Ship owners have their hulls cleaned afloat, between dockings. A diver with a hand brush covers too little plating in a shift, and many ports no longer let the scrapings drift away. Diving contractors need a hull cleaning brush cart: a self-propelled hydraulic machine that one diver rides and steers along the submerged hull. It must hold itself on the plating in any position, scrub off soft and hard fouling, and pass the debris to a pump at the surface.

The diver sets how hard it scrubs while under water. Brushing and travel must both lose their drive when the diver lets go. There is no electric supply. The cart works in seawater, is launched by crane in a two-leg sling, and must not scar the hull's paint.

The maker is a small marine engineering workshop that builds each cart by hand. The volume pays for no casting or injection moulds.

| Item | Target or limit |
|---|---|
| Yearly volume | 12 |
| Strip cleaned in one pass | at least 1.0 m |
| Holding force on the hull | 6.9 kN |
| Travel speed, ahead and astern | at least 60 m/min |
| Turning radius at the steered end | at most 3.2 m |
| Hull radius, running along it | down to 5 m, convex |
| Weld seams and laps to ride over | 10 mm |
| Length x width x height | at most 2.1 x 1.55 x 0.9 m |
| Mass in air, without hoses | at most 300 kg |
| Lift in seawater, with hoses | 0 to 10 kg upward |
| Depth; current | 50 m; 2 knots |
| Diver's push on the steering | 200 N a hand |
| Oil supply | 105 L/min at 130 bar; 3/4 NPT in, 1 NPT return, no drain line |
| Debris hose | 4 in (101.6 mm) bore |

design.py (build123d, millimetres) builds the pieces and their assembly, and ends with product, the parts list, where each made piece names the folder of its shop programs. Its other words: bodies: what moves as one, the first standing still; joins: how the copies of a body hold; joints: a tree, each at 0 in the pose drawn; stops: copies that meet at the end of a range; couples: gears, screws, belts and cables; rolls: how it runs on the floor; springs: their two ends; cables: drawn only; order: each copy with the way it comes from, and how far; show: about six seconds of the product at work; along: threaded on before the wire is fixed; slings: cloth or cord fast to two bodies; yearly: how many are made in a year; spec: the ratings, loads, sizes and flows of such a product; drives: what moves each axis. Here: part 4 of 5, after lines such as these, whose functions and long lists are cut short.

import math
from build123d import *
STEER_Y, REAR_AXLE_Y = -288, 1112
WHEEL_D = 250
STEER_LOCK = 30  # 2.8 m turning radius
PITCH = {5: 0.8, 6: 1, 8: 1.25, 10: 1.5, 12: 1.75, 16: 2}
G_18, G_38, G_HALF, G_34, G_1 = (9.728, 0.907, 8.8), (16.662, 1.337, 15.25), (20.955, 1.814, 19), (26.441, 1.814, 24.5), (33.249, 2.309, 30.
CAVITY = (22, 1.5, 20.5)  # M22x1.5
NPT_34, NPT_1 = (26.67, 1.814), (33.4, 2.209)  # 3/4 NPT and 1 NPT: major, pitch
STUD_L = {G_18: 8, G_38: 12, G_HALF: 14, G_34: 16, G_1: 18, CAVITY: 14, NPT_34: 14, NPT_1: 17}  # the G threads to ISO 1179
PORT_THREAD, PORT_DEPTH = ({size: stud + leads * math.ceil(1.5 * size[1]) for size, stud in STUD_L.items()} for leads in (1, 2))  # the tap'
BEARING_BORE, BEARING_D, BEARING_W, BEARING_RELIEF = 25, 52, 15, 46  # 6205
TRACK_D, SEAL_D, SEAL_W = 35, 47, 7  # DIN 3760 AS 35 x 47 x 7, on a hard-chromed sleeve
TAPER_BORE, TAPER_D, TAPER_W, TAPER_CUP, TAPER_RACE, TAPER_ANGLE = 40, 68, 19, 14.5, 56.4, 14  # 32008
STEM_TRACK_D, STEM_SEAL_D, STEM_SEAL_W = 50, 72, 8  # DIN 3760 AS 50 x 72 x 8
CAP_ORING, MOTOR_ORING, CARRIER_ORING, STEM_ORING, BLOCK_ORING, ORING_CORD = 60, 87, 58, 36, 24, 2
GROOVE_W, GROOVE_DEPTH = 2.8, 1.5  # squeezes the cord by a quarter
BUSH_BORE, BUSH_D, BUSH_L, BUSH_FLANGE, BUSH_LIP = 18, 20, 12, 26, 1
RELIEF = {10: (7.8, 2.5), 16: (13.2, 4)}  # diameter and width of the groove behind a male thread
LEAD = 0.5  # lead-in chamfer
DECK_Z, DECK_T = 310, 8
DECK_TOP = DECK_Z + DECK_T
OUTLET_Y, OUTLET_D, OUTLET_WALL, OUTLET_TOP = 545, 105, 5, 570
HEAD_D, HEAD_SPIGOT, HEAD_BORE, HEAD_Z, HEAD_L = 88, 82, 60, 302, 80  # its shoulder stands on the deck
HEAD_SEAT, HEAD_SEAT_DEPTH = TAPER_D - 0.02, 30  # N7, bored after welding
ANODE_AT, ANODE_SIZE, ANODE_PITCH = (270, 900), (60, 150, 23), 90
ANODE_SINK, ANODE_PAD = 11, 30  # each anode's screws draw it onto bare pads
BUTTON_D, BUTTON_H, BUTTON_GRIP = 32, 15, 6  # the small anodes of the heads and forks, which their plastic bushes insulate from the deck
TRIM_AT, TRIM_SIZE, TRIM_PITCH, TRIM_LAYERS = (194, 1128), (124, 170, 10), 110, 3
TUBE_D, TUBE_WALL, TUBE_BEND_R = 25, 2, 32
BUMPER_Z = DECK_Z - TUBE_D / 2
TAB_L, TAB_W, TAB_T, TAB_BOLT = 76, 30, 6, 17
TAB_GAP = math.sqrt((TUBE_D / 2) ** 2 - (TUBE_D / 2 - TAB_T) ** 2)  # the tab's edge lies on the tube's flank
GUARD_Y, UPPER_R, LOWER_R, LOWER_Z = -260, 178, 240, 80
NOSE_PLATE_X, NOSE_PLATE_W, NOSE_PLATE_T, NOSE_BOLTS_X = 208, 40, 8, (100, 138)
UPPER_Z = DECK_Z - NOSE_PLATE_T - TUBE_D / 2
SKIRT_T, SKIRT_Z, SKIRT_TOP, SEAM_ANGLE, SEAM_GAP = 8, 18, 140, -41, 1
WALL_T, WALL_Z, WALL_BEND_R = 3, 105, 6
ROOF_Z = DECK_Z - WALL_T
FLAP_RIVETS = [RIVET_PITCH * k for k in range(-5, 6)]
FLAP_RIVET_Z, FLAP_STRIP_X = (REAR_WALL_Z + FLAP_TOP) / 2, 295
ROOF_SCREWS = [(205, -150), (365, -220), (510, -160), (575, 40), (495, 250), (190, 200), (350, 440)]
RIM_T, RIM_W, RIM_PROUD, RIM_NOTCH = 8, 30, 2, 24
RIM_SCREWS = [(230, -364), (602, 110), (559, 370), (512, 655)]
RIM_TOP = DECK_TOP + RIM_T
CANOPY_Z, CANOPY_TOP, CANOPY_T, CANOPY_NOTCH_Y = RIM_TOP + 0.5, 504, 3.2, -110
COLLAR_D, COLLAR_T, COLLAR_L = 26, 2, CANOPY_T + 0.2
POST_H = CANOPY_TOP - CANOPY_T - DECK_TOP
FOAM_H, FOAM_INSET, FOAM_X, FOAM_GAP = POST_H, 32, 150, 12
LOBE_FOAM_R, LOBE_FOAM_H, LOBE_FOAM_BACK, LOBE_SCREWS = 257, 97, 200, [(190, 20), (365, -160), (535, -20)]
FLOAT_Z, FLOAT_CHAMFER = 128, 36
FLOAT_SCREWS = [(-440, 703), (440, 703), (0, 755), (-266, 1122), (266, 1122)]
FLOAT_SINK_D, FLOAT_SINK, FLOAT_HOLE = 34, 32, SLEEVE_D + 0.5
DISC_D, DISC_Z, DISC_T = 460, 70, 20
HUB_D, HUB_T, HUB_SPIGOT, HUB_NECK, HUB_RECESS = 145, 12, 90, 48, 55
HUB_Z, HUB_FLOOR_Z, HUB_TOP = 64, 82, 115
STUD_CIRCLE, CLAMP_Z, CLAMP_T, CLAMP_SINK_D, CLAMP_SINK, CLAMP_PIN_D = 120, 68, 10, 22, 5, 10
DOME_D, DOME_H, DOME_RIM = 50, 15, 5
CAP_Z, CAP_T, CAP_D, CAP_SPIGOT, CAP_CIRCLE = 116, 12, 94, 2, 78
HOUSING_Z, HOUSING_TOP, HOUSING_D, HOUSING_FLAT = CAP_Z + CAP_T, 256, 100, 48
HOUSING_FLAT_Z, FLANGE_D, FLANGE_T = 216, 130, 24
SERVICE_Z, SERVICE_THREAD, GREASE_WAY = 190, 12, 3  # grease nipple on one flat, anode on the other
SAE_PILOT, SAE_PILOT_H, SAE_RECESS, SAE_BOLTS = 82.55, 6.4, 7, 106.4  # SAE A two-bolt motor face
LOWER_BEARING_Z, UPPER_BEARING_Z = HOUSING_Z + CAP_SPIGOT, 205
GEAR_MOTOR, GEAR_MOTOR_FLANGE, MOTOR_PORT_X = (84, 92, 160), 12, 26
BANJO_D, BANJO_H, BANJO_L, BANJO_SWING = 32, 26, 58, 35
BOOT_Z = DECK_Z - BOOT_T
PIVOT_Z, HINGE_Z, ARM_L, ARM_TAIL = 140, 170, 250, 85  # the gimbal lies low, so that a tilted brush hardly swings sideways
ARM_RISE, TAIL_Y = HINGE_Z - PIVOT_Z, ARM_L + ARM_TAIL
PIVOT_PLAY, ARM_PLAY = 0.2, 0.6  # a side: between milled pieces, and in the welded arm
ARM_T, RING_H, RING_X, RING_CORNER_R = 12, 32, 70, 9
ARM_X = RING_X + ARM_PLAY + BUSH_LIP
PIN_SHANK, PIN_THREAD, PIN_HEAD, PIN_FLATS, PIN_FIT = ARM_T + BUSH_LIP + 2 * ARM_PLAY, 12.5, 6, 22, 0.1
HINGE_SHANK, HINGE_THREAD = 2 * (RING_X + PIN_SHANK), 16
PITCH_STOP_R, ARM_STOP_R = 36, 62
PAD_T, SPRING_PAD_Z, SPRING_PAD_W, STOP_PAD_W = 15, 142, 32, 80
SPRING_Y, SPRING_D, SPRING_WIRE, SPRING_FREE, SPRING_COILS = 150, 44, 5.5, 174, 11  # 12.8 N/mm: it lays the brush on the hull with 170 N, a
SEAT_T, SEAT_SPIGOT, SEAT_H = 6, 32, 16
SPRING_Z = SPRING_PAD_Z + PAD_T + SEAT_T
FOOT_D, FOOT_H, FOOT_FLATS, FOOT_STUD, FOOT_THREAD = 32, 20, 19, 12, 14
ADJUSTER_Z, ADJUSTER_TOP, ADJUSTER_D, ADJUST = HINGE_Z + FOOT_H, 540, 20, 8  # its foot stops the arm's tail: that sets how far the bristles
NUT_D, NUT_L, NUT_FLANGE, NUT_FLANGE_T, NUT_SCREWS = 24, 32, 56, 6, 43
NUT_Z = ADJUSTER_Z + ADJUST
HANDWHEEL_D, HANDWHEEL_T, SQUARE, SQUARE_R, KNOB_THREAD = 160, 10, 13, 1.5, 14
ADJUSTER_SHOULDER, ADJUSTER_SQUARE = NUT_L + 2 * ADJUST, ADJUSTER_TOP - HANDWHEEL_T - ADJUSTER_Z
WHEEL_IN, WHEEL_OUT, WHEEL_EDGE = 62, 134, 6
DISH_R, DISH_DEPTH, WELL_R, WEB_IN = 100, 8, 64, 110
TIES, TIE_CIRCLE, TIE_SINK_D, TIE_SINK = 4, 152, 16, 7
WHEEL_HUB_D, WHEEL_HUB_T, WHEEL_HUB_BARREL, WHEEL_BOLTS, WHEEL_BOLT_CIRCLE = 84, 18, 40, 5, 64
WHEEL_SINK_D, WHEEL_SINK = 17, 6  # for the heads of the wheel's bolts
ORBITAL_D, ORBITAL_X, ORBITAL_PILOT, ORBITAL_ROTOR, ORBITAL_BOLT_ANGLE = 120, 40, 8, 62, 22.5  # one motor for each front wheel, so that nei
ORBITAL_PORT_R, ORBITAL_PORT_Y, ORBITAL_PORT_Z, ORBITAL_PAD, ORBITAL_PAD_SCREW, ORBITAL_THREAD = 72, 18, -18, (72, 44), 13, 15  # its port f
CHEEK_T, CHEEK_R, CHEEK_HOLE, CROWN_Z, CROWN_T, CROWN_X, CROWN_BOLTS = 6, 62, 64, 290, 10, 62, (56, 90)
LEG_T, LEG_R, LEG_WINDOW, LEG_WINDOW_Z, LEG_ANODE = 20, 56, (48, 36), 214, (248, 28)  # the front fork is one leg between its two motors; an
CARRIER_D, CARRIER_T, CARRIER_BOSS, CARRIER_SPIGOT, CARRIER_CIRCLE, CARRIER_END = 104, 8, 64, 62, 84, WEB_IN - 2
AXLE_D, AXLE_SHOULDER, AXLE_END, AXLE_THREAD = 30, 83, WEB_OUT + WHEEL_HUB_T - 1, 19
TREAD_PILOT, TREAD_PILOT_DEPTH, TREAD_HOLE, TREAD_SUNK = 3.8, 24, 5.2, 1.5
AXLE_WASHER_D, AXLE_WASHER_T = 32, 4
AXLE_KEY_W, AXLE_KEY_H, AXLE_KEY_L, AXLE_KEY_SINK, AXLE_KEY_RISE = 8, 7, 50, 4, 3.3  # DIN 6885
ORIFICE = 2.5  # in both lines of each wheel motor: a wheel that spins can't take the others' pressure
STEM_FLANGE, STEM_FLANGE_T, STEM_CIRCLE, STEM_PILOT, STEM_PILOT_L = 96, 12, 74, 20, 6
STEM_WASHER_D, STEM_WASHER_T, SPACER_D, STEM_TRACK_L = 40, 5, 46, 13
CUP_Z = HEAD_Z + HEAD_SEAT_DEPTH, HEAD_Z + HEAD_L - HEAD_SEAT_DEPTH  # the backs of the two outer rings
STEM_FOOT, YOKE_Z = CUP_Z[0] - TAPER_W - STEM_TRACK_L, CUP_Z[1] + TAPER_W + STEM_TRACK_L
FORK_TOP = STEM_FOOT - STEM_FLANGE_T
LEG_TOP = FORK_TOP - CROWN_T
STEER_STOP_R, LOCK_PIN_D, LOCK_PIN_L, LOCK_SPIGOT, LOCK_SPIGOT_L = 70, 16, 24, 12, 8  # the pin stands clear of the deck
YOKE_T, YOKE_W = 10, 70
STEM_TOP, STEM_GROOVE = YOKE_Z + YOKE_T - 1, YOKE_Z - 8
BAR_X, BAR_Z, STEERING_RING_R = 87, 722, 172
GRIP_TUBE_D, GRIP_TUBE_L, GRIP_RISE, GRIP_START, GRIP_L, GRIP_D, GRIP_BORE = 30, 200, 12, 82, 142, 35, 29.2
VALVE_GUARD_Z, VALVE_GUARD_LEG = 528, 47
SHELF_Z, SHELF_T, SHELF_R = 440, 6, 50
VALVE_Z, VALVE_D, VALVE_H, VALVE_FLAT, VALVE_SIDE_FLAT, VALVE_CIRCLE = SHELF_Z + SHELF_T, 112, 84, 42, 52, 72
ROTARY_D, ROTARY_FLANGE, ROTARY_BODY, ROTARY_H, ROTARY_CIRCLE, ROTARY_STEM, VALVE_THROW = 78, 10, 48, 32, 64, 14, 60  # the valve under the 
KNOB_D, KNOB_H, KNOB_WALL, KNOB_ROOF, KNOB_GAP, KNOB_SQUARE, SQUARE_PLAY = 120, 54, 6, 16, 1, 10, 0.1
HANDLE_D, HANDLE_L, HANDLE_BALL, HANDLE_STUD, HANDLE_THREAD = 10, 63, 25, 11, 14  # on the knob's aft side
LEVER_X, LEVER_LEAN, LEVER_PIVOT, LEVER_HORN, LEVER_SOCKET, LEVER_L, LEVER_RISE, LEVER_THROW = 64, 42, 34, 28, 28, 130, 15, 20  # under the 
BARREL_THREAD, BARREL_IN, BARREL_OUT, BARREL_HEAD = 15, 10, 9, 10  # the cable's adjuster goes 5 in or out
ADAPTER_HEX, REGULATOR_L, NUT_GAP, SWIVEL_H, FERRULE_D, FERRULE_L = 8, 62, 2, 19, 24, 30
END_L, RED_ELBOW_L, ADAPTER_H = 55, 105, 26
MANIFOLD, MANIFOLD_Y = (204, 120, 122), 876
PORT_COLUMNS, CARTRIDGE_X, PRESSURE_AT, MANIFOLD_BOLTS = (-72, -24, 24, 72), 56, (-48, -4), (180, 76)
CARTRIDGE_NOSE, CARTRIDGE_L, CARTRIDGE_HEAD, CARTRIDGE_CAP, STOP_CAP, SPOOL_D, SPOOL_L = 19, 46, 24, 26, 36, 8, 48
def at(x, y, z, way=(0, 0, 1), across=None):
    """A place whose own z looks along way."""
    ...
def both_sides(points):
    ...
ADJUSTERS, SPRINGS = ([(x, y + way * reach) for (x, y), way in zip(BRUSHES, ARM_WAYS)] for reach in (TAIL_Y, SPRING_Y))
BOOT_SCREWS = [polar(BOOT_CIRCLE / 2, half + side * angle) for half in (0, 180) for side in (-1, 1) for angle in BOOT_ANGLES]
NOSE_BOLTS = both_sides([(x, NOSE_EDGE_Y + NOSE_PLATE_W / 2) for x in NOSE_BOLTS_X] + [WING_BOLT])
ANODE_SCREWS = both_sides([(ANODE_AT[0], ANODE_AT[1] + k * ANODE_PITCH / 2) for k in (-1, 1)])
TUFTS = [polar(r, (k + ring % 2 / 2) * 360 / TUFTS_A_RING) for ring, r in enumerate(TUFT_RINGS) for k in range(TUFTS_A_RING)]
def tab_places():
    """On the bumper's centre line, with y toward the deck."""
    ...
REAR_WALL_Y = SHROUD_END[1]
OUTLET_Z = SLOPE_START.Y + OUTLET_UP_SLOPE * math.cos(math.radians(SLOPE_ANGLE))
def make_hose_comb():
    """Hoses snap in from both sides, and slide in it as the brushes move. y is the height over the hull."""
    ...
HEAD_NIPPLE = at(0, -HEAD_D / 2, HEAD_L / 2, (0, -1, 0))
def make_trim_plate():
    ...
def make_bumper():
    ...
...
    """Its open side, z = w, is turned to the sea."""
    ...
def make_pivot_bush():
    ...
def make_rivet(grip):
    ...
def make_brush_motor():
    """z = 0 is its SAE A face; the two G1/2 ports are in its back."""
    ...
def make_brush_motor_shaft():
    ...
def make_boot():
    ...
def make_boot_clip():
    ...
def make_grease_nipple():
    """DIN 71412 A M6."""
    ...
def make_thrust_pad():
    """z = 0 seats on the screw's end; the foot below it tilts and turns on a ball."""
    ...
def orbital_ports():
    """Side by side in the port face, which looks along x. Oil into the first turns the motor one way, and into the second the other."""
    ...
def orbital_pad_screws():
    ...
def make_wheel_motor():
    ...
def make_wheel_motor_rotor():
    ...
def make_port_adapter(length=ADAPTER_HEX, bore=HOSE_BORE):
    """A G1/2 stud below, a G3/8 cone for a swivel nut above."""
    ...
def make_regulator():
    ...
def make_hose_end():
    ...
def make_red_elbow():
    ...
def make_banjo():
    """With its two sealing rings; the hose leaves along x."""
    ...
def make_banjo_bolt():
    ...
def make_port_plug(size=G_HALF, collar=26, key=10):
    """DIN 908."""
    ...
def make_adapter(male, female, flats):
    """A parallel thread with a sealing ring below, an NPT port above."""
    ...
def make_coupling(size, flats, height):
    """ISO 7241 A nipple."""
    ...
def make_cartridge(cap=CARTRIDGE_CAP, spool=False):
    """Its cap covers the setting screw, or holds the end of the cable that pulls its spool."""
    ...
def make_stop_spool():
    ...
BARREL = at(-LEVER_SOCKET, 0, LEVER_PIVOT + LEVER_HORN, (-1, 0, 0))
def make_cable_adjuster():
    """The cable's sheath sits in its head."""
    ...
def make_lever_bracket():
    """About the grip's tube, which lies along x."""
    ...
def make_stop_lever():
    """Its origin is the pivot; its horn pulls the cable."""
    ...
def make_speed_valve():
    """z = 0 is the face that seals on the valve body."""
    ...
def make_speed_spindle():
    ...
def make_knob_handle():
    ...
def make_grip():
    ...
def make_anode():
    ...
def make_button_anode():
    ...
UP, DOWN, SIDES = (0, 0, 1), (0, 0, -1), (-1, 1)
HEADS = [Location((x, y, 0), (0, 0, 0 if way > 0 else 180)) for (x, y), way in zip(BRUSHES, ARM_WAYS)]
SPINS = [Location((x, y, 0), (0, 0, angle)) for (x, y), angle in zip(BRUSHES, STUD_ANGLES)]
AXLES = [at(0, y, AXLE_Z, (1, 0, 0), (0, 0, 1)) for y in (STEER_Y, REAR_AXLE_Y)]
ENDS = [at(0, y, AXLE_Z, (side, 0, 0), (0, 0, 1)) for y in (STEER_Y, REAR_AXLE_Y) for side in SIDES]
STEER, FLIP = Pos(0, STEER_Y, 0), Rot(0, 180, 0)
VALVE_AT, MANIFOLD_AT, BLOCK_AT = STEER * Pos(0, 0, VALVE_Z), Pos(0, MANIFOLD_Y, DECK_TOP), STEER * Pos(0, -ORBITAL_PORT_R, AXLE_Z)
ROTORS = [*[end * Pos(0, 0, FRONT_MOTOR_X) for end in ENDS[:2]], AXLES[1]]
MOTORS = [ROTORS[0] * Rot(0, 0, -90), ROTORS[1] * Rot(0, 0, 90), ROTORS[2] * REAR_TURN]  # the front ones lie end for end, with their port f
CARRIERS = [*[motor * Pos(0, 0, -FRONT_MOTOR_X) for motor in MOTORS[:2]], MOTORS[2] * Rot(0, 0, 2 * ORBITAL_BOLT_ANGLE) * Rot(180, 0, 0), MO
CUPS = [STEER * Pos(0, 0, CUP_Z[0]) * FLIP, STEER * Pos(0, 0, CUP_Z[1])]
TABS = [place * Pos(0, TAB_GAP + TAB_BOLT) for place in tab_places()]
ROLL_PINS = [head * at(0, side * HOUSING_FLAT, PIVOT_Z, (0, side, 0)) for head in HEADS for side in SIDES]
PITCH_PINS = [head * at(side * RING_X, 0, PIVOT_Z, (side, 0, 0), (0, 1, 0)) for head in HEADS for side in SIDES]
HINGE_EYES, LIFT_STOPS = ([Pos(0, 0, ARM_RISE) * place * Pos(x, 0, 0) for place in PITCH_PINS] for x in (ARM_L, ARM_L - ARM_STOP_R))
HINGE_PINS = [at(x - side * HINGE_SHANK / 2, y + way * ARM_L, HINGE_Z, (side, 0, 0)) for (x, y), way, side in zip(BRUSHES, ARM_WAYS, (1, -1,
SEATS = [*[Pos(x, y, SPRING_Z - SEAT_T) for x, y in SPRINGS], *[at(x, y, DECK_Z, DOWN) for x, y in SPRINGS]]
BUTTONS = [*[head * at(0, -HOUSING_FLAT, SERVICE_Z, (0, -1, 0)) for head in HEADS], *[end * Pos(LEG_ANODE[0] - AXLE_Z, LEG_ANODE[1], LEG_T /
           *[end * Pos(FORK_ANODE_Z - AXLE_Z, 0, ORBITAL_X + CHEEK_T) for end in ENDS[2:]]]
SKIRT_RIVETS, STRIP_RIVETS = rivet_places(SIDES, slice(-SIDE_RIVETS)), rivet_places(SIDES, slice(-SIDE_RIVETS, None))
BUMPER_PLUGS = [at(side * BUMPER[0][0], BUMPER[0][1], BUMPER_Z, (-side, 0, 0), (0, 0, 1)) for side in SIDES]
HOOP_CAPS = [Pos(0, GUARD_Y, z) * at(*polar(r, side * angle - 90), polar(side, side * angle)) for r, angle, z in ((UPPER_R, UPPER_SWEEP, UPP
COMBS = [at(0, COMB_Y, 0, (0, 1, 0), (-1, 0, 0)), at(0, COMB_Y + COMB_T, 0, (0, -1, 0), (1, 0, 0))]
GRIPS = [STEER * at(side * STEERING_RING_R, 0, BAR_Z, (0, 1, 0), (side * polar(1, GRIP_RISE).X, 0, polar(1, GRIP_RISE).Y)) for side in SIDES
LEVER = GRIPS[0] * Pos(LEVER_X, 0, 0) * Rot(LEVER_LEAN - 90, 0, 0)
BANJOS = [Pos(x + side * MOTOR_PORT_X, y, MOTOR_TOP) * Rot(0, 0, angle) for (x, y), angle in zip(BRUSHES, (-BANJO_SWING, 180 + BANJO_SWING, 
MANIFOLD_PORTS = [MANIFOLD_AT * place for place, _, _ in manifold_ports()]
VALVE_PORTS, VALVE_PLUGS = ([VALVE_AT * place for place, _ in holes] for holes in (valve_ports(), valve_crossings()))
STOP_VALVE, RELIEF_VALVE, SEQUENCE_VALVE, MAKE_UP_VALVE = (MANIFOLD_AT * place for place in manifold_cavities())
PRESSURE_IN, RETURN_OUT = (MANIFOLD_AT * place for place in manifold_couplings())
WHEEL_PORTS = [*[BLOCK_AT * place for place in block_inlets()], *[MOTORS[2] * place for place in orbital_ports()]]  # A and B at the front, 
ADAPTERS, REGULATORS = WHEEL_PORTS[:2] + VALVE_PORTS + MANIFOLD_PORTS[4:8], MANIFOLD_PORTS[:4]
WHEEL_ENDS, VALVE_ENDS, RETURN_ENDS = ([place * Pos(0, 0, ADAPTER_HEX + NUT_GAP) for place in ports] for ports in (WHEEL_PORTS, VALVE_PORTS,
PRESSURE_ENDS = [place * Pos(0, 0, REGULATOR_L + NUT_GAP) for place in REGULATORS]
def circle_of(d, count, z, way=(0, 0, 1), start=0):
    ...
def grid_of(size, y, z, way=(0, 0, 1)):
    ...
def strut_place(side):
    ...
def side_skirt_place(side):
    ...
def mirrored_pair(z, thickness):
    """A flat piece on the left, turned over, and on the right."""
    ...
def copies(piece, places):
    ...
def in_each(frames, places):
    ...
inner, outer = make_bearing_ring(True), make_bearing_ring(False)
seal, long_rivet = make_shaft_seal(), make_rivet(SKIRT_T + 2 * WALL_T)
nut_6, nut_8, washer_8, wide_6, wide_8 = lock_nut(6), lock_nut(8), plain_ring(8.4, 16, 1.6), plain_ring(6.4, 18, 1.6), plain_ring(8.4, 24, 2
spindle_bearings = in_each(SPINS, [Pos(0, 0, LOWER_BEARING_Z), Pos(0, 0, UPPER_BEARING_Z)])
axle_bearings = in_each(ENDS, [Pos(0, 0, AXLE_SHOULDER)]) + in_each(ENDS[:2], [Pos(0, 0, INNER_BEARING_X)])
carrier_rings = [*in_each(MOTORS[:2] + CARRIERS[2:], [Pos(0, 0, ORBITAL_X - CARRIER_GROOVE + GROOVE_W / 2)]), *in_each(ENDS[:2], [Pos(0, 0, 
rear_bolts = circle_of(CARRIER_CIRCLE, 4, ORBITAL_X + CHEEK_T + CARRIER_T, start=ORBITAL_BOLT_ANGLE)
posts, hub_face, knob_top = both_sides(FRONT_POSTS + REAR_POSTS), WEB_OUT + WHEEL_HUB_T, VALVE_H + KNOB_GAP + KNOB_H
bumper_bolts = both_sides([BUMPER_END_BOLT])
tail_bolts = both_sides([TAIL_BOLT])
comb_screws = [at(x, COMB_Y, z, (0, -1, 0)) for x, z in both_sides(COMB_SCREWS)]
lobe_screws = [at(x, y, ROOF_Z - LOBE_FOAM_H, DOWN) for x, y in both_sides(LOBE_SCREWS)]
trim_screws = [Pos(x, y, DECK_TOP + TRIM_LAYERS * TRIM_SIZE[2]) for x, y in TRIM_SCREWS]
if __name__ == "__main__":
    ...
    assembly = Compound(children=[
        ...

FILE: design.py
        *copies(make_anode(), [Pos(x, y, DECK_TOP) for x, y in both_sides([ANODE_AT])]),  # Anode
        *copies(cap_screw(8, 20), [Pos(x, y, DECK_TOP + ANODE_SIZE[2] - ANODE_SINK) for x, y in ANODE_SCREWS]),  # Anode screw
        *copies(make_button_anode(), BUTTONS),  # Button anode
        *copies(cap_screw(6, 16), in_each(BUTTONS, [Pos(0, 0, BUTTON_GRIP)])),  # Button screw
        *copies(make_trim_plate(), [Pos(x, y, DECK_TOP + k * TRIM_SIZE[2]) for k in range(TRIM_LAYERS) for x, y in both_sides([TRIM_AT])]),  # Trim plate
        *copies(wide_8, trim_screws),  # Trim washer
        *copies(cap_screw(8, 40), in_each(trim_screws, [Pos(0, 0, 2)])),  # Trim screw
        *copies(make_hose_comb(), COMBS),  # Hose comb
        *copies(wide_6, comb_screws),  # Comb washer
        *copies(button_screw(6, 16), in_each(comb_screws, [Pos(0, 0, 1.6)])),  # Comb screw

        Pos(0, 0, BUMPER_Z) * make_bumper(),  # Bumper-1
        *copies(make_bumper_tab(), [place * Pos(0, TAB_GAP, DECK_Z - TAB_T) for place in tab_places()]),  # Bumper tab
        *copies(button_screw(8, 25), [place * at(0, 0, DECK_Z - TAB_T, DOWN) for place in TABS]),  # Tab screw
        *copies(nut_8, [place * Pos(0, 0, DECK_TOP) for place in TABS]),  # Tab nut
        *copies(make_bumper_plug(), BUMPER_PLUGS),  # Bumper plug
        *copies(button_screw(6, 45), [at(x, y, DECK_Z - TUBE_D, DOWN) for x, y in bumper_bolts]),  # Bumper end screw
        *copies(nut_6, [Pos(x, y, DECK_TOP) for x, y in bumper_bolts]),  # Bumper end nut
        *copies(button_screw(6, 35), [Pos(x, y, DECK_Z) for x, y in tail_bolts]),  # Tail screw
        *copies(nut_6, [at(x, y, DECK_Z - TUBE_D, DOWN) for x, y in tail_bolts]),  # Tail nut
        STEER * Pos(0, 0, DECK_Z - NOSE_PLATE_T) * make_nose_plate(),  # Nose plate-1
        Pos(0, GUARD_Y, UPPER_Z) * make_upper_hoop(),  # Upper hoop-1
        Pos(0, GUARD_Y, LOWER_Z) * make_lower_hoop(),  # Lower hoop-1
        *copies(make_nose_strut(), [strut_place(side) for side in SIDES]),  # Nose strut
        brace_plane(-1)[0].location * make_brace_left(),  # Left nose brace-1
        brace_plane(1)[0].location * make_brace_right(),  # Right nose brace-1
        *copies(make_hoop_cap(), HOOP_CAPS),  # Hoop cap
        *copies(button_screw(8, 30), [at(x, y, DECK_Z - NOSE_PLATE_T, DOWN) for x, y in NOSE_BOLTS]),  # Nose screw
        *copies(nut_8, [Pos(x, y, DECK_TOP) for x, y in NOSE_BOLTS]),  # Nose nut

        Pos(0, 0, ROOF_Z) * make_shroud_roof(),  # Shroud roof-1
        Location() * make_shroud_wall_left(),  # Left shroud wall-1
        Location() * make_shroud_wall_right(),  # Right shroud wall-1
        Location() * make_rear_wall(),  # Rear wall-1
        Pos(0, OUTLET_Y, OUTLET_Z) * make_outlet(),  # Outlet-1
        Location() * make_front_skirt(),  # Front skirt-1
        Location() * make_corner_skirt_left(),  # Left corner skirt-1
        Location() * make_corner_skirt_right(),  # Right corner skirt-1
        *copies(make_side_skirt(), [side_skirt_place(side) for side in SIDES]),  # Side skirt
        *copies(make_side_strip(), [side_skirt_place(side) * Pos(0, WALL_Z - SKIRT_Z, -2 * WALL_T) for side in SIDES]),  # Side strip
        Location() * make_rear_flap(),  # Rear flap-1
        at(0, REAR_WALL_Y - WALL_T, FLAP_RIVET_Z, (0, -1, 0), (1, 0, 0)) * make_flap_strip(),  # Flap strip-1
        *copies(make_rivet(SKIRT_T + WALL_T), SKIRT_RIVETS),  # Skirt rivet
        *copies(long_rivet, STRIP_RIVETS),  # Strip rivet
        *copies(long_rivet, [at(x, REAR_WALL_Y + SKIRT_T, FLAP_RIVET_Z, (0, 1, 0)) for x in FLAP_RIVETS]),  # Flap rivet
        *copies(button_screw(6, 10), [at(x, y, ROOF_Z, DOWN) for x, y in both_sides(ROOF_SCREWS)]),  # Roof screw
        *copies(make_lobe_float(), mirrored_pair(ROOF_Z - LOBE_FOAM_H, LOBE_FOAM_H)),  # Lobe float
        *copies(make_lobe_sleeve(), [at(x, y, ROOF_Z - LOBE_FOAM_H, (1, 0, 0), UP) for x, y in both_sides(LOBE_SCREWS)]),  # Lobe sleeve
        *copies(wide_8, lobe_screws),  # Lobe washer
        *copies(cap_screw(8, 110), in_each(lobe_screws, [Pos(0, 0, 2)])),  # Lobe screw

        *copies(make_rim_strip(), mirrored_pair(DECK_TOP, RIM_T)),  # Rim strip
        *copies(wide_6, [Pos(x, y, RIM_TOP) for x, y in both_sides(RIM_SCREWS)]),  # Rim washer
        *copies(button_screw(6, 16), [Pos(x, y, RIM_TOP + 1.6) for x, y in both_sides(RIM_SCREWS)]),  # Rim screw
        *copies(make_front_float(), mirrored_pair(DECK_TOP, FOAM_H)),  # Front float
        *copies(make_middle_float(), mirrored_pair(DECK_TOP, FOAM_H)),  # Middle float
        Pos(0, 0, CANOPY_Z) * make_canopy(),  # Canopy-1
        *copies(make_canopy_collar(), [Pos(x, y, DECK_TOP + POST_H + COLLAR_L) for x, y in posts]),  # Canopy collar
        *copies(button_screw(8, 20), [Pos(x, y, DECK_TOP + POST_H + COLLAR_L + COLLAR_T) for x, y in posts]),  # Canopy screw
        Pos(0, 0, FLOAT_Z) * make_rear_float(),  # Rear float-1
        *copies(make_float_sleeve(), [at(x, y, FLOAT_Z + FLOAT_SINK, (1, 0, 0), UP) for x, y in FLOAT_SCREWS]),  # Float sleeve
        *copies(wide_8, [at(x, y, FLOAT_Z + FLOAT_SINK, DOWN) for x, y in FLOAT_SCREWS]),  # Float washer
        *copies(cap_screw(8, 160), [at(x, y, FLOAT_Z + FLOAT_SINK - 2, DOWN) for x, y in FLOAT_SCREWS]),  # Float screw

        *copies(make_brush_disc(), in_each(SPINS, [Pos(0, 0, DISC_Z)])),  # Brush disc
        *copies(make_tuft(), in_each(SPINS, [Pos(p.X, p.Y, DISC_Z) for p in TUFTS])),  # Tuft
        *copies(make_brush_hub(), SPINS),  # Brush hub
        *copies(make_clamp_ring(), in_each(SPINS, [Pos(0, 0, CLAMP_Z)])),  # Clamp ring
        *copies(hex_bolt(8, 45), in_each(SPINS, circle_of(STUD_CIRCLE, 4, DISC_Z + DISC_T + HUB_T))),  # Brush stud
        *copies(nut_8, in_each(SPINS, circle_of(STUD_CIRCLE, 4, CLAMP_Z + CLAMP_SINK, DOWN))),  # Brush nut
        *copies(make_dome_cap(), in_each(SPINS, [at(0, 0, HUB_FLOOR_Z, DOWN)])),  # Dome cap
        *copies(sunk_screw(8, 30), in_each(SPINS, [at(0, 0, HUB_FLOOR_Z - DOME_H, DOWN)])),  # Dome screw
        *copies(make_spindle(), SPINS),  # Spindle
        *copies(make_spindle_sleeve(), in_each(SPINS, [at(0, 0, LOWER_BEARING_Z, DOWN)])),  # Spindle sleeve
        *copies(inner, spindle_bearings),  # Spindle bearing inner
        *copies(outer, spindle_bearings),  # Spindle bearing outer
        *copies(make_housing(), HEADS),  # Housing
        *copies(make_seal_cap(), in_each(HEADS, [Pos(0, 0, CAP_Z)])),  # Seal cap
        *copies(seal, in_each(HEADS, [Pos(0, 0, CAP_Z + LEAD + SEAL_W) * FLIP])),  # Spindle seal
        *copies(make_oring(CAP_ORING), in_each(HEADS, [Pos(0, 0, HOUSING_Z - GROOVE_DEPTH / 2)])),  # Cap O-ring
        *copies(make_oring(MOTOR_ORING), in_each(HEADS, [Pos(0, 0, HOUSING_TOP - GROOVE_DEPTH / 2)])),  # Motor O-ring
        *copies(cap_screw(6, 25), in_each(HEADS, circle_of(CAP_CIRCLE, 4, CAP_Z, DOWN, 45))),  # Seal cap screw
        *copies(make_grease_nipple(), [*in_each(HEADS, [at(0, HOUSING_FLAT, SERVICE_Z, (0, 1, 0))]), STEER * Pos(0, 0, HEAD_Z) * HEAD_NIPPLE]),  # Grease nipple
        *copies(make_brush_motor(), in_each(HEADS, [Pos(0, 0, HOUSING_TOP)])),  # Brush motor
        *copies(make_brush_motor_shaft(), in_each(SPINS, [Pos(0, 0, HOUSING_TOP)])),  # Brush motor shaft
        *copies(cap_screw(10, 25), in_each(HEADS, circle_of(SAE_BOLTS, 2, HOUSING_TOP + GEAR_MOTOR_FLANGE))),  # Motor screw
        *copies(make_banjo(), BANJOS),  # Banjo
        *copies(make_banjo_bolt(), in_each(BANJOS, [Pos(0, 0, BANJO_H)])),  # Banjo bolt
        *copies(make_boot(), HEADS),  # Boot
        *copies(make_boot_clip(), in_each(HEADS, [Pos(0, 0, HOUSING_TOP - FLANGE_T + 2)])),  # Boot clip
        *copies(make_boot_ring(), in_each(HEADS, [Pos(0, 0, BOOT_Z - WALL_T)])),  # Boot ring
        *copies(button_screw(6, 12), in_each(HEADS, [at(p.X, p.Y, BOOT_Z - WALL_T, DOWN) for p in BOOT_SCREWS])),  # Boot screw

        *copies(make_gimbal_ring(), in_each(HEADS, [Pos(0, 0, PIVOT_Z)])),  # Gimbal ring
        *copies(make_pivot_pin(), ROLL_PINS + PITCH_PINS + LIFT_STOPS),  # Pivot pin
        *copies(make_pivot_bush(), in_each(ROLL_PINS, [Pos(0, 0, PIVOT_PLAY + BUSH_LIP) * FLIP]) + in_each(PITCH_PINS + HINGE_EYES, [Pos(0, 0, ARM_PLAY + BUSH_LIP) * FLIP])),  # Pivot bush
        *copies(make_dowel(), in_each(PITCH_PINS, [Pos(PITCH_STOP_R, 0, -ARM_T)])),  # Stop pin
        *copies(make_hinge_pin(), HINGE_PINS),  # Hinge pin
        *copies(plain_ring(10.5, 30, 2.5), in_each(HINGE_PINS, [FLIP])),  # Hinge washer
        *copies(lock_nut(10), in_each(HINGE_PINS, [FLIP * Pos(0, 0, 2.5)])),  # Hinge nut
        *copies(make_arm_side(), in_each(HEADS, [at(x, 0, PIVOT_Z, (1, 0, 0), (0, 1, 0)) for x in (-ARM_X - ARM_T, ARM_X)])),  # Arm side
        *copies(make_stop_pad(), in_each(HEADS, [Pos(0, TAIL_Y, HINGE_Z - PAD_T)])),  # Stop pad
        *copies(make_spring_pad(), in_each(HEADS, [Pos(0, SPRING_Y, SPRING_PAD_Z)])),  # Spring pad
        *copies(make_spring(), [Pos(x, y, SPRING_Z) for x, y in SPRINGS]),  # Spring
        *copies(make_spring_seat(), SEATS),  # Spring seat
        *copies(wide_8, in_each(SEATS, [Pos(0, 0, SEAT_H)])),  # Seat washer
        *copies(cap_screw(8, 25), in_each(SEATS, [Pos(0, 0, SEAT_H + 2)])),  # Seat screw
        *copies(make_adjuster_nut(), [Pos(x, y, NUT_Z) for x, y in ADJUSTERS]),  # Adjuster nut
        *copies(button_screw(6, 16), [at(x + side * NUT_SCREWS / 2, y, NUT_Z, DOWN) for x, y in ADJUSTERS for side in SIDES]),  # Nut screw
        *copies(make_thrust_pad(), [Pos(x, y, ADJUSTER_Z) for x, y in ADJUSTERS]),  # Thrust pad
        *copies(make_adjuster(), [Pos(x, y, ADJUSTER_Z) for x, y in ADJUSTERS]),  # Adjuster
        *copies(make_handwheel(), [Pos(x, y, ADJUSTER_TOP - HANDWHEEL_T) for x, y in ADJUSTERS]),  # Handwheel
        *copies(wide_6, [*[Pos(x, y, ADJUSTER_TOP) for x, y in ADJUSTERS], VALVE_AT * Pos(0, 0, knob_top)]),  # Knob washer
        *copies(button_screw(6, 12), [*[Pos(x, y, ADJUSTER_TOP + 1.6) for x, y in ADJUSTERS], VALVE_AT * Pos(0, 0, knob_top + 1.6)]),  # Knob screw

        *copies(make_fork_cheek(), [AXLES[1] * Pos(0, 0, z) for z in (-ORBITAL_X - CHEEK_T, ORBITAL_X)]),  # Fork cheek
        AXLES[0] * Pos(0, 0, -LEG_T / 2) * make_fork_leg(),  # Fork leg-1
        STEER * Pos(0, 0, LEG_TOP) * make_front_crown(),  # Front crown-1
        Pos(0, REAR_AXLE_Y, CROWN_Z) * make_rear_crown(),  # Rear crown-1
        Pos(0, REAR_AXLE_Y, CROWN_Z + CROWN_T) * make_isolator(),  # Isolator-1
        *copies(plain_ring(10.5, 20, 2), grid_of(CROWN_BOLTS, REAR_AXLE_Y, DECK_TOP)),  # Fork washer
        *copies(cap_screw(10, 30), grid_of(CROWN_BOLTS, REAR_AXLE_Y, DECK_TOP + 2)),  # Fork screw
        *copies(make_wheel_motor(), MOTORS[:2]),  # Wheel motor
        MOTORS[2] * make_wheel_motor(),  # Rear motor-1
        *copies(make_wheel_motor_rotor(), ROTORS[:2]),  # Wheel motor rotor
        ROTORS[2] * make_wheel_motor_rotor(),  # Rear motor rotor-1
        *copies(make_half_axle(), ENDS[:2]),  # Half axle
        AXLES[1] * make_axle(),  # Axle-1
        *copies(make_key(AXLE_KEY_L, AXLE_KEY_W, AXLE_KEY_H), in_each(ROTORS, [Pos(AXLE_D / 2 - AXLE_KEY_SINK, 0, 0)])),  # Axle key
        AXLES[0] * make_centre_tube(),  # Centre tube-1
        *copies(make_front_carrier(), CARRIERS[:2]),  # Front carrier
        *copies(make_bearing_carrier(), CARRIERS[2:]),  # Bearing carrier
        *copies(inner, axle_bearings),  # Axle bearing inner
        *copies(outer, axle_bearings),  # Axle bearing outer
        *copies(make_axle_sleeve(), in_each(ENDS, [Pos(0, 0, AXLE_SHOULDER + BEARING_W)])),  # Axle sleeve

        *copies(seal, in_each(ENDS, [Pos(0, 0, CARRIER_END - LEAD - SEAL_W)])),  # Axle seal
        *copies(make_oring(CARRIER_ORING), carrier_rings),  # Carrier O-ring
        *copies(cap_screw(8, 100), in_each(MOTORS[:2], circle_of(CARRIER_CIRCLE, 4, ORBITAL_X + CARRIER_T, start=ORBITAL_BOLT_ANGLE))),  # Front carrier screw
        *copies(cap_screw(8, 120), in_each(CARRIERS[3:], rear_bolts)),  # Carrier bolt
        *copies(nut_8, in_each(CARRIERS[2:3], rear_bolts)),  # Carrier nut
        BLOCK_AT * make_port_block(),  # Port block-1
        *copies(make_oring(BLOCK_ORING), [BLOCK_AT * place * Pos(0, 0, -GROOVE_DEPTH / 2) for place in block_seals()]),  # Block O-ring
        *copies(cap_screw(8, 55), in_each([BLOCK_AT], block_screws())),  # Block screw
        *copies(make_wheel_hub(), ENDS),  # Wheel hub
        *copies(make_wheel(), ENDS),  # Wheel
        *copies(make_tread(), ENDS),  # Tread
        *copies(sunk_screw(5, 25, 2), in_each(ENDS, tread_screw_places(WHEEL_D / 2 - TREAD_SUNK))),  # Tread screw
        *copies(cap_screw(6, 50), in_each(ENDS, circle_of(TIE_CIRCLE, TIES, WHEEL_OUT - DISH_DEPTH - TIE_SINK, start=45))),  # Tie screw
        *copies(nut_6, in_each(ENDS, circle_of(TIE_CIRCLE, TIES, WHEEL_IN + DISH_DEPTH + TIE_SINK, DOWN, 45))),  # Tie nut
        *copies(button_screw(8, 40), in_each(ENDS, circle_of(WHEEL_BOLT_CIRCLE, WHEEL_BOLTS, WEB_IN + WHEEL_SINK - 1.6, DOWN))),  # Wheel bolt
        *copies(washer_8, in_each(ENDS, circle_of(WHEEL_BOLT_CIRCLE, WHEEL_BOLTS, WEB_IN + WHEEL_SINK, DOWN))),  # Wheel washer
        *copies(nut_8, in_each(ENDS, circle_of(WHEEL_BOLT_CIRCLE, WHEEL_BOLTS, hub_face))),  # Wheel nut
        *copies(make_axle_washer(), in_each(ENDS, [Pos(0, 0, hub_face)])),  # Axle washer
        *copies(button_screw(8, 20), in_each(ENDS, [Pos(0, 0, hub_face + AXLE_WASHER_T)])),  # Axle screw
        *copies(make_port_adapter(), ADAPTERS),  # Port adapter
        *copies(make_port_adapter(bore=ORIFICE), WHEEL_PORTS[2:]),  # Restrictor
        *copies(make_hose_end(), WHEEL_ENDS + VALVE_ENDS[2:] + PRESSURE_ENDS + RETURN_ENDS),  # Hose end

        STEER * make_stem(),  # Stem-1
        *copies(cap_screw(10, 20), in_each([STEER], circle_of(STEM_CIRCLE, 4, LEG_TOP, DOWN, 45))),  # Crown screw
        STEER * Pos(0, -STEER_STOP_R, FORK_TOP) * make_lock_pin(),  # Lock pin-1
        *copies(make_taper_ring(True), CUPS),  # Steering bearing inner
        *copies(make_taper_ring(False), CUPS),  # Steering bearing outer
        STEER * Pos(0, 0, CUP_Z[0]) * make_stem_spacer(),  # Stem spacer-1
        *copies(make_stem_collar(), in_each(CUPS, [Pos(0, 0, TAPER_W)])),  # Stem collar
        *copies(make_shaft_seal(STEM_TRACK_D, STEM_SEAL_D, STEM_SEAL_W), in_each(CUPS, [Pos(0, 0, HEAD_SEAT_DEPTH - LEAD - STEM_SEAL_W)])),  # Stem seal
        STEER * Pos(0, 0, STEM_GROOVE + GROOVE_W / 2) * make_oring(STEM_ORING),  # Stem O-ring-1
        STEER * Pos(0, 0, YOKE_Z) * make_yoke(),  # Yoke-1
        STEER * Pos(0, 0, YOKE_Z + YOKE_T) * make_stem_washer(),  # Stem washer-1
        STEER * Pos(0, 0, YOKE_Z + YOKE_T + STEM_WASHER_T) * hex_bolt(12, 25),  # Stem bolt-1
        *copies(make_handlebar_post(), [STEER * at(side * BAR_X, 0, BAR_Z, (0, -side, 0), DOWN) for side in SIDES]),  # Handlebar post
        *copies(make_spoke(), [STEER * at(side * BAR_X, 0, BAR_Z, (0, side, 0), (side, 0, 0)) for side in SIDES]),  # Spoke
        *copies(make_ring_half(), [STEER * Pos(0, 0, BAR_Z) * Rot(0, 0, angle) for angle in (0, 180)]),  # Ring half
        *copies(make_grip_tube(), GRIPS),  # Grip tube
        *copies(make_grip(), in_each(GRIPS, [at(GRIP_START, 0, 0, (1, 0, 0))])),  # Grip
        LEVER * make_lever_bracket(),  # Lever bracket-1
        LEVER * Pos(0, 0, LEVER_PIVOT) * make_stop_lever(),  # Stop valve lever-1
        LEVER * BARREL * make_cable_adjuster(),  # Cable adjuster-1
        LEVER * BARREL * thin_nut(8),  # Cable lock nut-1
        STEER * Pos(0, 0, VALVE_GUARD_Z) * make_valve_guard(),  # Valve guard-1
        STEER * Pos(0, 0, SHELF_Z) * make_valve_shelf(),  # Valve shelf-1
        VALVE_AT * make_valve_body(),  # Valve body-1
        *copies(cap_screw(6, 16), in_each([STEER], circle_of(VALVE_CIRCLE, 4, SHELF_Z, DOWN))),  # Valve screw
        *copies(make_port_plug(G_18, 14, 5), VALVE_PLUGS + in_each([BLOCK_AT], block_galleries())),  # Valve plug
        VALVE_AT * Pos(0, 0, VALVE_H) * make_speed_valve(),  # Speed valve-1
        *copies(cap_screw(6, 20), in_each([VALVE_AT], circle_of(ROTARY_CIRCLE, 4, VALVE_H + ROTARY_FLANGE))),  # Speed valve screw
        VALVE_AT * Pos(0, 0, VALVE_H) * make_speed_spindle(),  # Speed valve spindle-1
        VALVE_AT * Pos(0, 0, VALVE_H + KNOB_GAP) * make_speed_knob(),  # Speed knob-1
        VALVE_AT * Pos(0, 0, VALVE_H + KNOB_GAP) * KNOB_HANDLE * make_knob_handle(),  # Knob handle-1
        *copies(make_red_elbow(), VALVE_ENDS[:2]),  # Red elbow

        MANIFOLD_AT * make_manifold(),  # Manifold-1
        *copies(sunk_screw(8, 20), grid_of(MANIFOLD_BOLTS, MANIFOLD_Y, DECK_Z, DOWN)),  # Manifold screw
        *copies(make_port_plug(), MANIFOLD_PORTS[8:]),  # Port plug
        *copies(make_regulator(), [REGULATORS[k] for k in (0, 1, 3)]),  # Brush regulator
        REGULATORS[2] * make_regulator(),  # Travel regulator-1
        PRESSURE_IN * make_adapter(G_34, NPT_34, 36),  # Pressure adapter-1
        RETURN_OUT * make_adapter(G_1, NPT_1, 41),  # Return adapter-1
        PRESSURE_IN * Pos(0, 0, ADAPTER_H) * make_coupling(NPT_34, 36, 70),  # Pressure coupling-1
        RETURN_OUT * Pos(0, 0, ADAPTER_H) * make_coupling(NPT_1, 41, 78),  # Return coupling-1
        RELIEF_VALVE * make_cartridge(),  # Relief valve-1
        SEQUENCE_VALVE * make_cartridge(),  # Sequence valve-1
        MAKE_UP_VALVE * make_cartridge(0),  # Make-up valve-1
        STOP_VALVE * make_cartridge(STOP_CAP, spool=True),  # Stop valve-1
        STOP_VALVE * make_stop_spool(),  # Stop valve spool-1
    ])


# ================================================================ the product
ALUMINIUM, PLATE, STAINLESS = "aluminium 6061-T6", "aluminium 5052-H32", "stainless steel 316"
BLACK, OLIVE, RED, PAINT = "#161618 anodised aluminium", "#8a8a5c anodised aluminium", "#b01818 anodised aluminium", "#161618 paint"
POLISHED, DULL, RUBBER = "#38383c polished stainless steel", "#38383c stainless steel", "#3a3a3a rubber"
BRUSH_MOTOR = "reversible hydraulic gear motor, group 2, 20 cm3, rear ports, SAE A, 11-tooth spline, 210 bar, 3000 rpm, internally drained, shaft seal for 150 bar"
WHEEL_MOTOR, REAR_MOTOR = (f"hollow-shaft orbital hydraulic motor {size} cm3, 30 mm keyed bore, 175 bar, shaft seals for 175 bar" for size in (80, 50))  # the front wheels climb the seams
TAPER_BEARING = "taper roller bearing 32008, 40 x 68 x 19"
SPEED_VALVE = "rotary 4/3 metering valve, face mounted, 21 L/min, 210 bar, closed centre, with centre detent and friction brake"
STOP_CARTRIDGE = "hydraulic dump valve cartridge M22x1.5, pilot operated, 110 L/min, 210 bar, opened by its spring, shut by a cable after 4 of its 10 mm of stroke"
STOP_LEVER = "hold-to-run lever with clamp for 30 mm tube, pulls a Bowden cable 10 mm, stainless"


def named(piece, first=1, last=None):
    return [f"{piece}-{k}" for k in range(first, (last or first) + 1)]


def share(piece, index, count=1):
    """The copies that belong to one head, drive or wheel."""
    return named(piece, index * count + 1, (index + 1) * count)


def shares(index, **counts):
    return [name for piece, count in counts.items() for name in share(piece.replace("_", " "), index, count)]


def made(material, finish, *names, **more):
    return {name: {"folder": name.lower().replace(" ", "_"), "material": material, "finish": finish, **more} for name in names}


def bought(what, *names, material=STAINLESS, finish="stainless steel", **more):
    return {name: {"bought": what, "material": material, "finish": finish, **more} for name in names}


def thread(male, size, place, start, end):
    d, pitch = size[:2] if isinstance(size, tuple) else (size, PITCH[size])
    return {"male": male, "d": d, "pitch": pitch, "from": point(place, 0, 0, start), "to": point(place, 0, 0, end)}


def point(place, x=0, y=0, z=0):
    return [round(v, 3) for v in (place * Pos(x, y, z)).position]


def way(place, x=0, y=0, z=1):
    return [round(v, 5) for v in (place * Pos(x, y, z)).position - place.position]


def spigot(size):
    return [thread(True, size, Location(), -STUD_L[size], 0)]


def sockets(size, places):
    return [thread(False, size, place, -PORT_THREAD[size], 0) for place in places]


def adapter_threads(length):
    return [*spigot(G_HALF), thread(True, G_38, Location(), length, length + STUD_L[G_38])]


SWIVEL_THREAD = [thread(False, G_38, Location(), 0, STUD_L[G_38] - NUT_GAP)]
ORBITAL_THREADS = [*sockets(G_HALF, orbital_ports()), *[thread(False, 8, place, -ORBITAL_THREAD, 0) for place in orbital_pad_screws()]]
pieces = {
    **made(PLATE, BLACK, "Deck", "Left spine", "Right spine", "Cross rib", "Short rib", "Eye rib", "Arm lug", "Lug bridge", "Arm side", "Spring pad", "Stop pad", "Boot ring",
           "Shroud roof", "Left shroud wall", "Right shroud wall", "Rear wall"),
    **made(ALUMINIUM, BLACK, "Head tube", "Canopy post", "Eye post", "Outlet", "Housing", "Seal cap", "Gimbal ring", "Bearing carrier", "Front carrier", "Centre tube", "Port block"),
    **made(ALUMINIUM, OLIVE, "Brush hub", "Clamp ring", "Valve body", "Speed knob", "Manifold"),
    **made(ALUMINIUM, RED, "Wheel hub"),
    **made(PLATE, RED, "Handwheel"), **made(PLATE, "#38383c anodised aluminium", "Flap strip", "Side strip"),
    **made(STAINLESS, POLISHED, "Bumper", "Bumper tab", "Nose plate", "Upper hoop", "Lower hoop", "Nose strut", "Left nose brace", "Right nose brace", "Fork cheek", "Fork leg", "Front crown",
           "Rear crown", "Yoke", "Handlebar post", "Spoke", "Ring half", "Grip tube", "Valve guard", "Valve shelf", "Bumper plug", "Hoop cap", "Lock pin"),
    **made(STAINLESS, "stainless steel", "Spindle", "Axle", "Half axle", "Axle washer", "Canopy collar", "Lobe sleeve", "Float sleeve", "Stem", "Stem spacer", "Stem washer"),
    **made(STAINLESS, "chrome", "Spindle sleeve", "Axle sleeve", "Stem collar"),
    **made(STAINLESS, "stainless steel", "Pivot pin", threads=[thread(True, 10, Location(), -PIN_THREAD, -RELIEF[10][1])]),
    **made(STAINLESS, DULL, "Hinge pin", threads=[thread(True, 10, Location(), -HINGE_THREAD, -RELIEF[10][1])]),
    **made(STAINLESS, "stainless steel", "Adjuster", threads=[thread(True, 16, Location(), 0, ADJUSTER_SHOULDER - RELIEF[16][1])]),
    **made(STAINLESS, "blackened steel", "Dome cap"), **made(STAINLESS, PAINT, "Trim plate"),
    **made("phosphor bronze", "bronze", "Adjuster nut", threads=[thread(False, 16, Location(), 0, NUT_L)]),
    **made("stainless steel 304", DULL, "Spring"),
    **made("rubber CR", RUBBER, "Front skirt", "Left corner skirt", "Right corner skirt", "Side skirt", "Rear flap"),
    **made("acetal (POM)", "white plastic", "Rim strip"),
    **made("acetal (POM)", "black plastic", "Isolator", "Hose comb", "Spring seat"),
    **made("HDPE", "#262626 plastic", "Brush disc", "Wheel"),
    **made("rubber CR", "#262626 rubber", "Tread"),  # fabric-ply belting
    **made("ASA", "#d2b814 plastic", "Canopy"),
    **made("foam", "#d8cfa8 plastic", "Front float", "Middle float"),
    **made("foam", "#161618 plastic", "Lobe float"),
    **made("foam", "#b81414 plastic", "Rear float"),
    **made(PLATE, BLACK, "Box angle"),

    **bought("ISO4762 M6x16", "Valve screw", "Button screw"), **bought("ISO4762 M6x20", "Speed valve screw"), **bought("ISO4762 M6x25", "Seal cap screw"), **bought("ISO4762 M6x50", "Tie screw"),
    **bought("ISO4762 M8x20", "Anode screw"), **bought("ISO4762 M8x25", "Seat screw"),
    **bought("ISO4017 M8x45", "Brush stud"), **bought("ISO4762 M8x40", "Trim screw"), **bought("ISO4762 M8x110", "Lobe screw"), **bought("ISO4762 M8x160", "Float screw"),
    **bought("ISO4762 M8x55", "Block screw"), **bought("ISO4762 M8x100", "Front carrier screw"), **bought("ISO4762 M8x120", "Carrier bolt"),
    **bought("ISO4762 M10x20", "Crown screw"), **bought("ISO4762 M10x25", "Motor screw"), **bought("ISO4762 M10x30", "Fork screw"),
    **bought("ISO7380 M6x10", "Roof screw"), **bought("ISO7380 M6x12", "Knob screw", "Boot screw"), **bought("ISO7380 M6x16", "Rim screw", "Comb screw", "Nut screw"), **bought("ISO7380 M6x35", "Tail screw"),
    **bought("ISO7380 M6x45", "Bumper end screw"), **bought("ISO7380 M8x20", "Axle screw", "Canopy screw"), **bought("ISO7380 M8x25", "Tab screw"), **bought("ISO7380 M8x30", "Nose screw"),
    **bought("ISO10642 M8x20", "Manifold screw"), **bought("ISO10642 M8x30", "Dome screw"), **bought("WOOD 5x25", "Tread screw"),
    **bought("ISO7380 M8x40", "Wheel bolt"), **bought("ISO4017 M12x25", "Stem bolt"),
    **bought("ISO7040 M6", "Bumper end nut", "Tail nut", "Tie nut"), **bought("ISO7040 M8", "Tab nut", "Nose nut", "Brush nut", "Wheel nut", "Carrier nut"),
    **bought("ISO7040 M10", "Hinge nut"), **bought("ISO4035 M8", "Cable lock nut"),
    **bought("ISO7089 M8", "Wheel washer"), **bought("ISO7089 M10", "Fork washer"),
    **bought("large washer ISO 7093 M6 x 18, A4", "Knob washer", "Rim washer", "Comb washer", grams=2.8),
    **bought("large washer ISO 7093 M8 x 24, A4", "Float washer", "Seat washer", "Lobe washer", "Trim washer", grams=6.3),
    **bought("large washer ISO 7093 M10 x 30, A4", "Hinge washer", grams=12.3), **bought("ISO2338 10x24", "Stop pin"),
    **bought("parallel key DIN6885 A 8 x 7 x 50, A4", "Axle key", grams=21),
    **bought("BEARING 6205", "Spindle bearing inner", "Spindle bearing outer", "Axle bearing inner", "Axle bearing outer", material="stainless steel 420"),  # their housings are packed with grease
    **bought(f"ORING {CAP_ORING}x{ORING_CORD}", "Cap O-ring", material="rubber NBR", finish="black rubber"),
    **bought(f"ORING {MOTOR_ORING}x{ORING_CORD}", "Motor O-ring", material="rubber NBR", finish="black rubber"),
    **bought(f"ORING {CARRIER_ORING}x{ORING_CORD}", "Carrier O-ring", material="rubber NBR", finish="black rubber"),
    **bought(f"ORING {STEM_ORING}x{ORING_CORD}", "Stem O-ring", material="rubber NBR", finish="black rubber"),
    **bought(f"ORING {BLOCK_ORING}x{ORING_CORD}", "Block O-ring", material="rubber NBR", finish="black rubber"),
    **bought(TAPER_BEARING, "Steering bearing inner", material="bearing steel 100Cr6", finish="ground steel", grams=181),  # the head tube is sealed and full of grease
    **bought(TAPER_BEARING, "Steering bearing outer", material="bearing steel 100Cr6", finish="ground steel", grams=89),
    **bought("rotary shaft seal 35 x 47 x 7, type AS, nbr, for 10 bar, stainless spring", "Spindle seal", "Axle seal", material="rubber NBR", finish="black rubber", grams=12),
    **bought("rotary shaft seal 50 x 72 x 8, type AS, nbr, for 10 bar, stainless spring", "Stem seal", material="rubber NBR", finish="black rubber", grams=30),
    **bought("flanged plain bush 18 x 20 x 12, flange 26, plastic, for use under water", "Pivot bush", material="filled PPS with solid lubricant", finish="dark grey plastic", grams=1.5),
    **bought("closed-end blind rivet ISO 15973 4.8 x 16", "Skirt rivet", material="aluminium AlMg5", finish="dark grey paint", grams=1.4, set=True),
    **bought("closed-end blind rivet ISO 15973 4.8 x 21", "Flap rivet", "Strip rivet", material="aluminium AlMg5", finish="dark grey paint", grams=1.6, set=True),
    **bought("bristle tuft, nylon filament bundle 10 x 82, with anchor staple", "Tuft", material="nylon bristle", finish="#c8c8c8 plastic", grams=4.5),
    **bought("handlebar grip for 30 mm tube, closed end", "Grip", material="rubber", finish="black rubber", grams=60),
    **bought("zinc hull anode 150 x 60, bolt-on, 1 kg", "Anode", material="zinc", finish="zinc", grams=1050),
    **bought("eye bolt DIN580 M16, 700 kg, stainless A4", "Lifting eye", grams=273, threads=[thread(True, 16, Location(), -27, 0)]),
    **bought("zinc button anode 32 x 15, bolt-on", "Button anode", material="zinc", finish="zinc", grams=67),
    **bought("straight grease nipple M6, stainless A4", "Grease nipple", grams=3.1, threads=[thread(True, 6, Location(), -5.5, 0)]),
    **bought("conical bellows 130 / 212 with cuff and flange, neoprene-coated fabric", "Boot", material="fabric", finish="black rubber", grams=220),
    **bought("worm drive hose clip DIN 3017, 120 to 140, stainless", "Boot clip", grams=45),
    **bought("thrust pad 32 with ball joint and M8 stud, stainless, 10 kN", "Thrust pad", grams=72, threads=[thread(True, 8, Location(), 0, FOOT_STUD)]),
    **bought("ball-ended gear lever handle 10 x 63, M8, stainless", "Knob handle", grams=55, threads=[thread(True, 8, Location(), -HANDLE_STUD, 0)]),
    **bought(BRUSH_MOTOR, "Brush motor", material="aluminium body, cast iron covers", finish=PAINT, grams=5000, threads=sockets(G_HALF, [Pos(side * MOTOR_PORT_X, 0, GEAR_MOTOR[2]) for side in SIDES])),
    **bought(BRUSH_MOTOR, "Brush motor shaft", material="steel C45", finish="bright steel", grams=255),
    **bought(WHEEL_MOTOR, "Wheel motor", material="cast iron", finish=PAINT, grams=5200, threads=ORBITAL_THREADS),
    **bought(WHEEL_MOTOR, "Wheel motor rotor", material="steel C45", finish="bright steel", grams=790),
    **bought(REAR_MOTOR, "Rear motor", material="cast iron", finish=PAINT, grams=5200, threads=ORBITAL_THREADS),
    **bought(REAR_MOTOR, "Rear motor rotor", material="steel C45", finish="bright steel", grams=790),
    **bought("hydraulic adapter G1/2 male with sealing ring to G3/8 male, 60 degree cone", "Port adapter", finish=DULL, grams=75, threads=adapter_threads(ADAPTER_HEX)),
    **bought(f"hydraulic restrictor adapter G1/2 male with sealing ring to G3/8 male, orifice {ORIFICE}", "Restrictor", finish=DULL, grams=85, threads=adapter_threads(ADAPTER_HEX)),
    **bought("in-line flow regulator, pressure compensated, 28 L/min, G1/2 to G3/8", "Brush regulator", grams=280, threads=adapter_threads(REGULATOR_L)),
    **bought("in-line flow regulator, pressure compensated, 21 L/min, G1/2 to G3/8", "Travel regulator", grams=280, threads=adapter_threads(REGULATOR_L)),
    **bought("hydraulic hose end DN10, G3/8 swivel nut, crimped, 210 bar", "Hose end", finish=DULL, grams=100, threads=SWIVEL_THREAD),
    **bought("hydraulic long-drop hose elbow DN10, G3/8 swivel nut, crimped, 210 bar", "Red elbow", finish="#c01414 paint", grams=220, threads=SWIVEL_THREAD),
    **bought("hydraulic banjo hose end DN10, G1/2, with two sealing rings, crimped, 210 bar", "Banjo", grams=150),
    **bought("banjo bolt G1/2", "Banjo bolt", grams=110, threads=[thread(True, G_HALF, Pos(0, 0, -BANJO_H), -STUD_L[G_HALF], 4)]),
    **bought("screw plug DIN 908 G1/2 with seal", "Port plug", finish="blackened steel", grams=45, threads=spigot(G_HALF)),
    **bought("screw plug DIN 908 G1/8 with seal", "Valve plug", finish="blackened steel", grams=8, threads=spigot(G_18)),
    **bought("hydraulic adapter G3/4 male with sealing ring to 3/4 NPT female", "Pressure adapter", grams=165, threads=[*spigot(G_34), *sockets(NPT_34, [Pos(0, 0, ADAPTER_H)])]),
    **bought("hydraulic adapter G1 male with sealing ring to 1 NPT female", "Return adapter", grams=190, threads=[*spigot(G_1), *sockets(NPT_1, [Pos(0, 0, ADAPTER_H)])]),
    **bought("hydraulic quick coupling nipple ISO 7241 A, 3/4 NPT", "Pressure coupling", grams=290, threads=spigot(NPT_34)),
    **bought("hydraulic quick coupling nipple ISO 7241 A, 1 NPT", "Return coupling", grams=430, threads=spigot(NPT_1)),
    **bought("hydraulic relief cartridge M22x1.5, 145 bar, 110 L/min", "Relief valve", grams=240, threads=spigot(CAVITY)),
    **bought("hydraulic sequence valve cartridge M22x1.5, two ports, spring chamber sealed from both, opens at 50 bar, 110 L/min", "Sequence valve", grams=240, threads=spigot(CAVITY)),
    **bought("hydraulic check valve cartridge M22x1.5, free from side to nose, opens at 0.5 bar, 80 L/min", "Make-up valve", grams=170, threads=spigot(CAVITY)),
    **bought(STOP_CARTRIDGE, "Stop valve", grams=235, threads=spigot(CAVITY)), **bought(STOP_CARTRIDGE, "Stop valve spool", grams=18),
    **bought(STOP_LEVER, "Lever bracket", finish=POLISHED, grams=135, threads=[thread(False, 8, BARREL, -BARREL_THREAD, 0)]),
    **bought(STOP_LEVER, "Stop valve lever", finish=POLISHED, grams=65),
    **bought("Bowden cable adjuster M8, stainless", "Cable adjuster", finish=DULL, grams=10, threads=[thread(True, 8, Location(), -BARREL_IN, BARREL_OUT)]),
    **bought(SPEED_VALVE, "Speed valve", grams=600),
    **bought(SPEED_VALVE, "Speed valve spindle", grams=42, threads=[thread(False, 6, Pos(0, 0, KNOB_GAP + KNOB_H - 0.5), -KNOB_THREAD, 0)]),
}

HEAD_NAMES, WHEEL_NAMES, TUFT_COUNT = ("left", "right", "rear"), ("left wheel", "right wheel", "rear axle", "rear axle"), len(TUFTS)
HANDLEBAR = ["Yoke-1", *named("Handlebar post", 1, 2), *named("Spoke", 1, 2), *named("Ring half", 1, 2), *named("Grip tube", 1, 2), "Valve guard-1", "Valve shelf-1"]
BRACES = ["Left nose brace-1", "Right nose brace-1"]
CABLE_PULL = round(math.radians(LEVER_HORN), 2)  # mm a degree
bodies = {
    "chassis": ["Deck-1"],
    "steering": [*HANDLEBAR, *shares(0, Fork_leg=1, Front_crown=1, Crown_screw=4, Lock_pin=1, Stem=1, Stem_collar=2, Stem_spacer=1, Steering_bearing_inner=2, Stem_washer=1, Stem_bolt=1,
                                     Grip=2, Lever_bracket=1, Cable_adjuster=1, Cable_lock_nut=1, Wheel_motor=2, Centre_tube=1, Front_carrier=2, Front_carrier_screw=8, Axle_bearing_outer=2,
                                     Axle_seal=2, Port_block=1, Block_screw=4, Port_adapter=8, Hose_end=2, Valve_body=1, Valve_screw=4, Valve_plug=6, Speed_valve=1, Speed_valve_screw=4, Red_elbow=2),
                 "Stem O-ring-1", *named("Carrier O-ring", 1, 2), *named("Carrier O-ring", 5, 6), *named("Block O-ring", 1, 4), *named("Axle bearing outer", 5, 6),
                 *named("Button anode", 4, 5), *named("Button screw", 4, 5), *named("Hose end", 5, 8)],
    "speed knob": ["Speed valve spindle-1", "Speed knob-1", "Knob handle-1", "Knob washer-4", "Knob screw-4"],
    "stop lever": ["Stop valve lever-1"],
    "stop spool": ["Stop valve spool-1"],
}
joints = [
    {"name": "steering", "type": "hinge", "on": "chassis", "moves": "steering", "at": [0, STEER_Y, HEAD_Z + HEAD_L / 2], "axis": [0, 0, 1], "range": [-STEER_LOCK, STEER_LOCK], "holds_by": "hand"},
    {"name": "speed", "type": "hinge", "on": "steering", "moves": "speed knob", "at": point(VALVE_AT, z=VALVE_H + ROTARY_H - 10), "axis": [0, 0, 1], "range": [-VALVE_THROW, VALVE_THROW],
     "holds_by": ["Speed valve-1", "Speed valve spindle-1"]},  # astern, stop and ahead
    {"name": "run", "type": "hinge", "on": "steering", "moves": "stop lever", "at": point(LEVER, z=LEVER_PIVOT), "axis": way(LEVER, 0, 1, 0), "range": [0, LEVER_THROW], "holds_by": "hand"},
    {"name": "stop valve", "type": "slide", "on": "chassis", "moves": "stop spool", "at": point(STOP_VALVE, z=CARTRIDGE_HEAD), "axis": way(STOP_VALVE), "range": [0, CABLE_PULL * LEVER_THROW]},
]
couples = [{"follows": "stop valve", "drive": "run", "ratio": CABLE_PULL, "cable": True}]
stops = [{"joint": "steering", "at": side * STEER_LOCK, "between": ["Lock pin-1", "Nose plate-1"]} for side in SIDES]
drives, springs = [], []


def welds(first, *others):
    return [[first, other, "weld"] for other in others]


def pressed(host, *others):
    return [[other, host, "press"] for other in others]
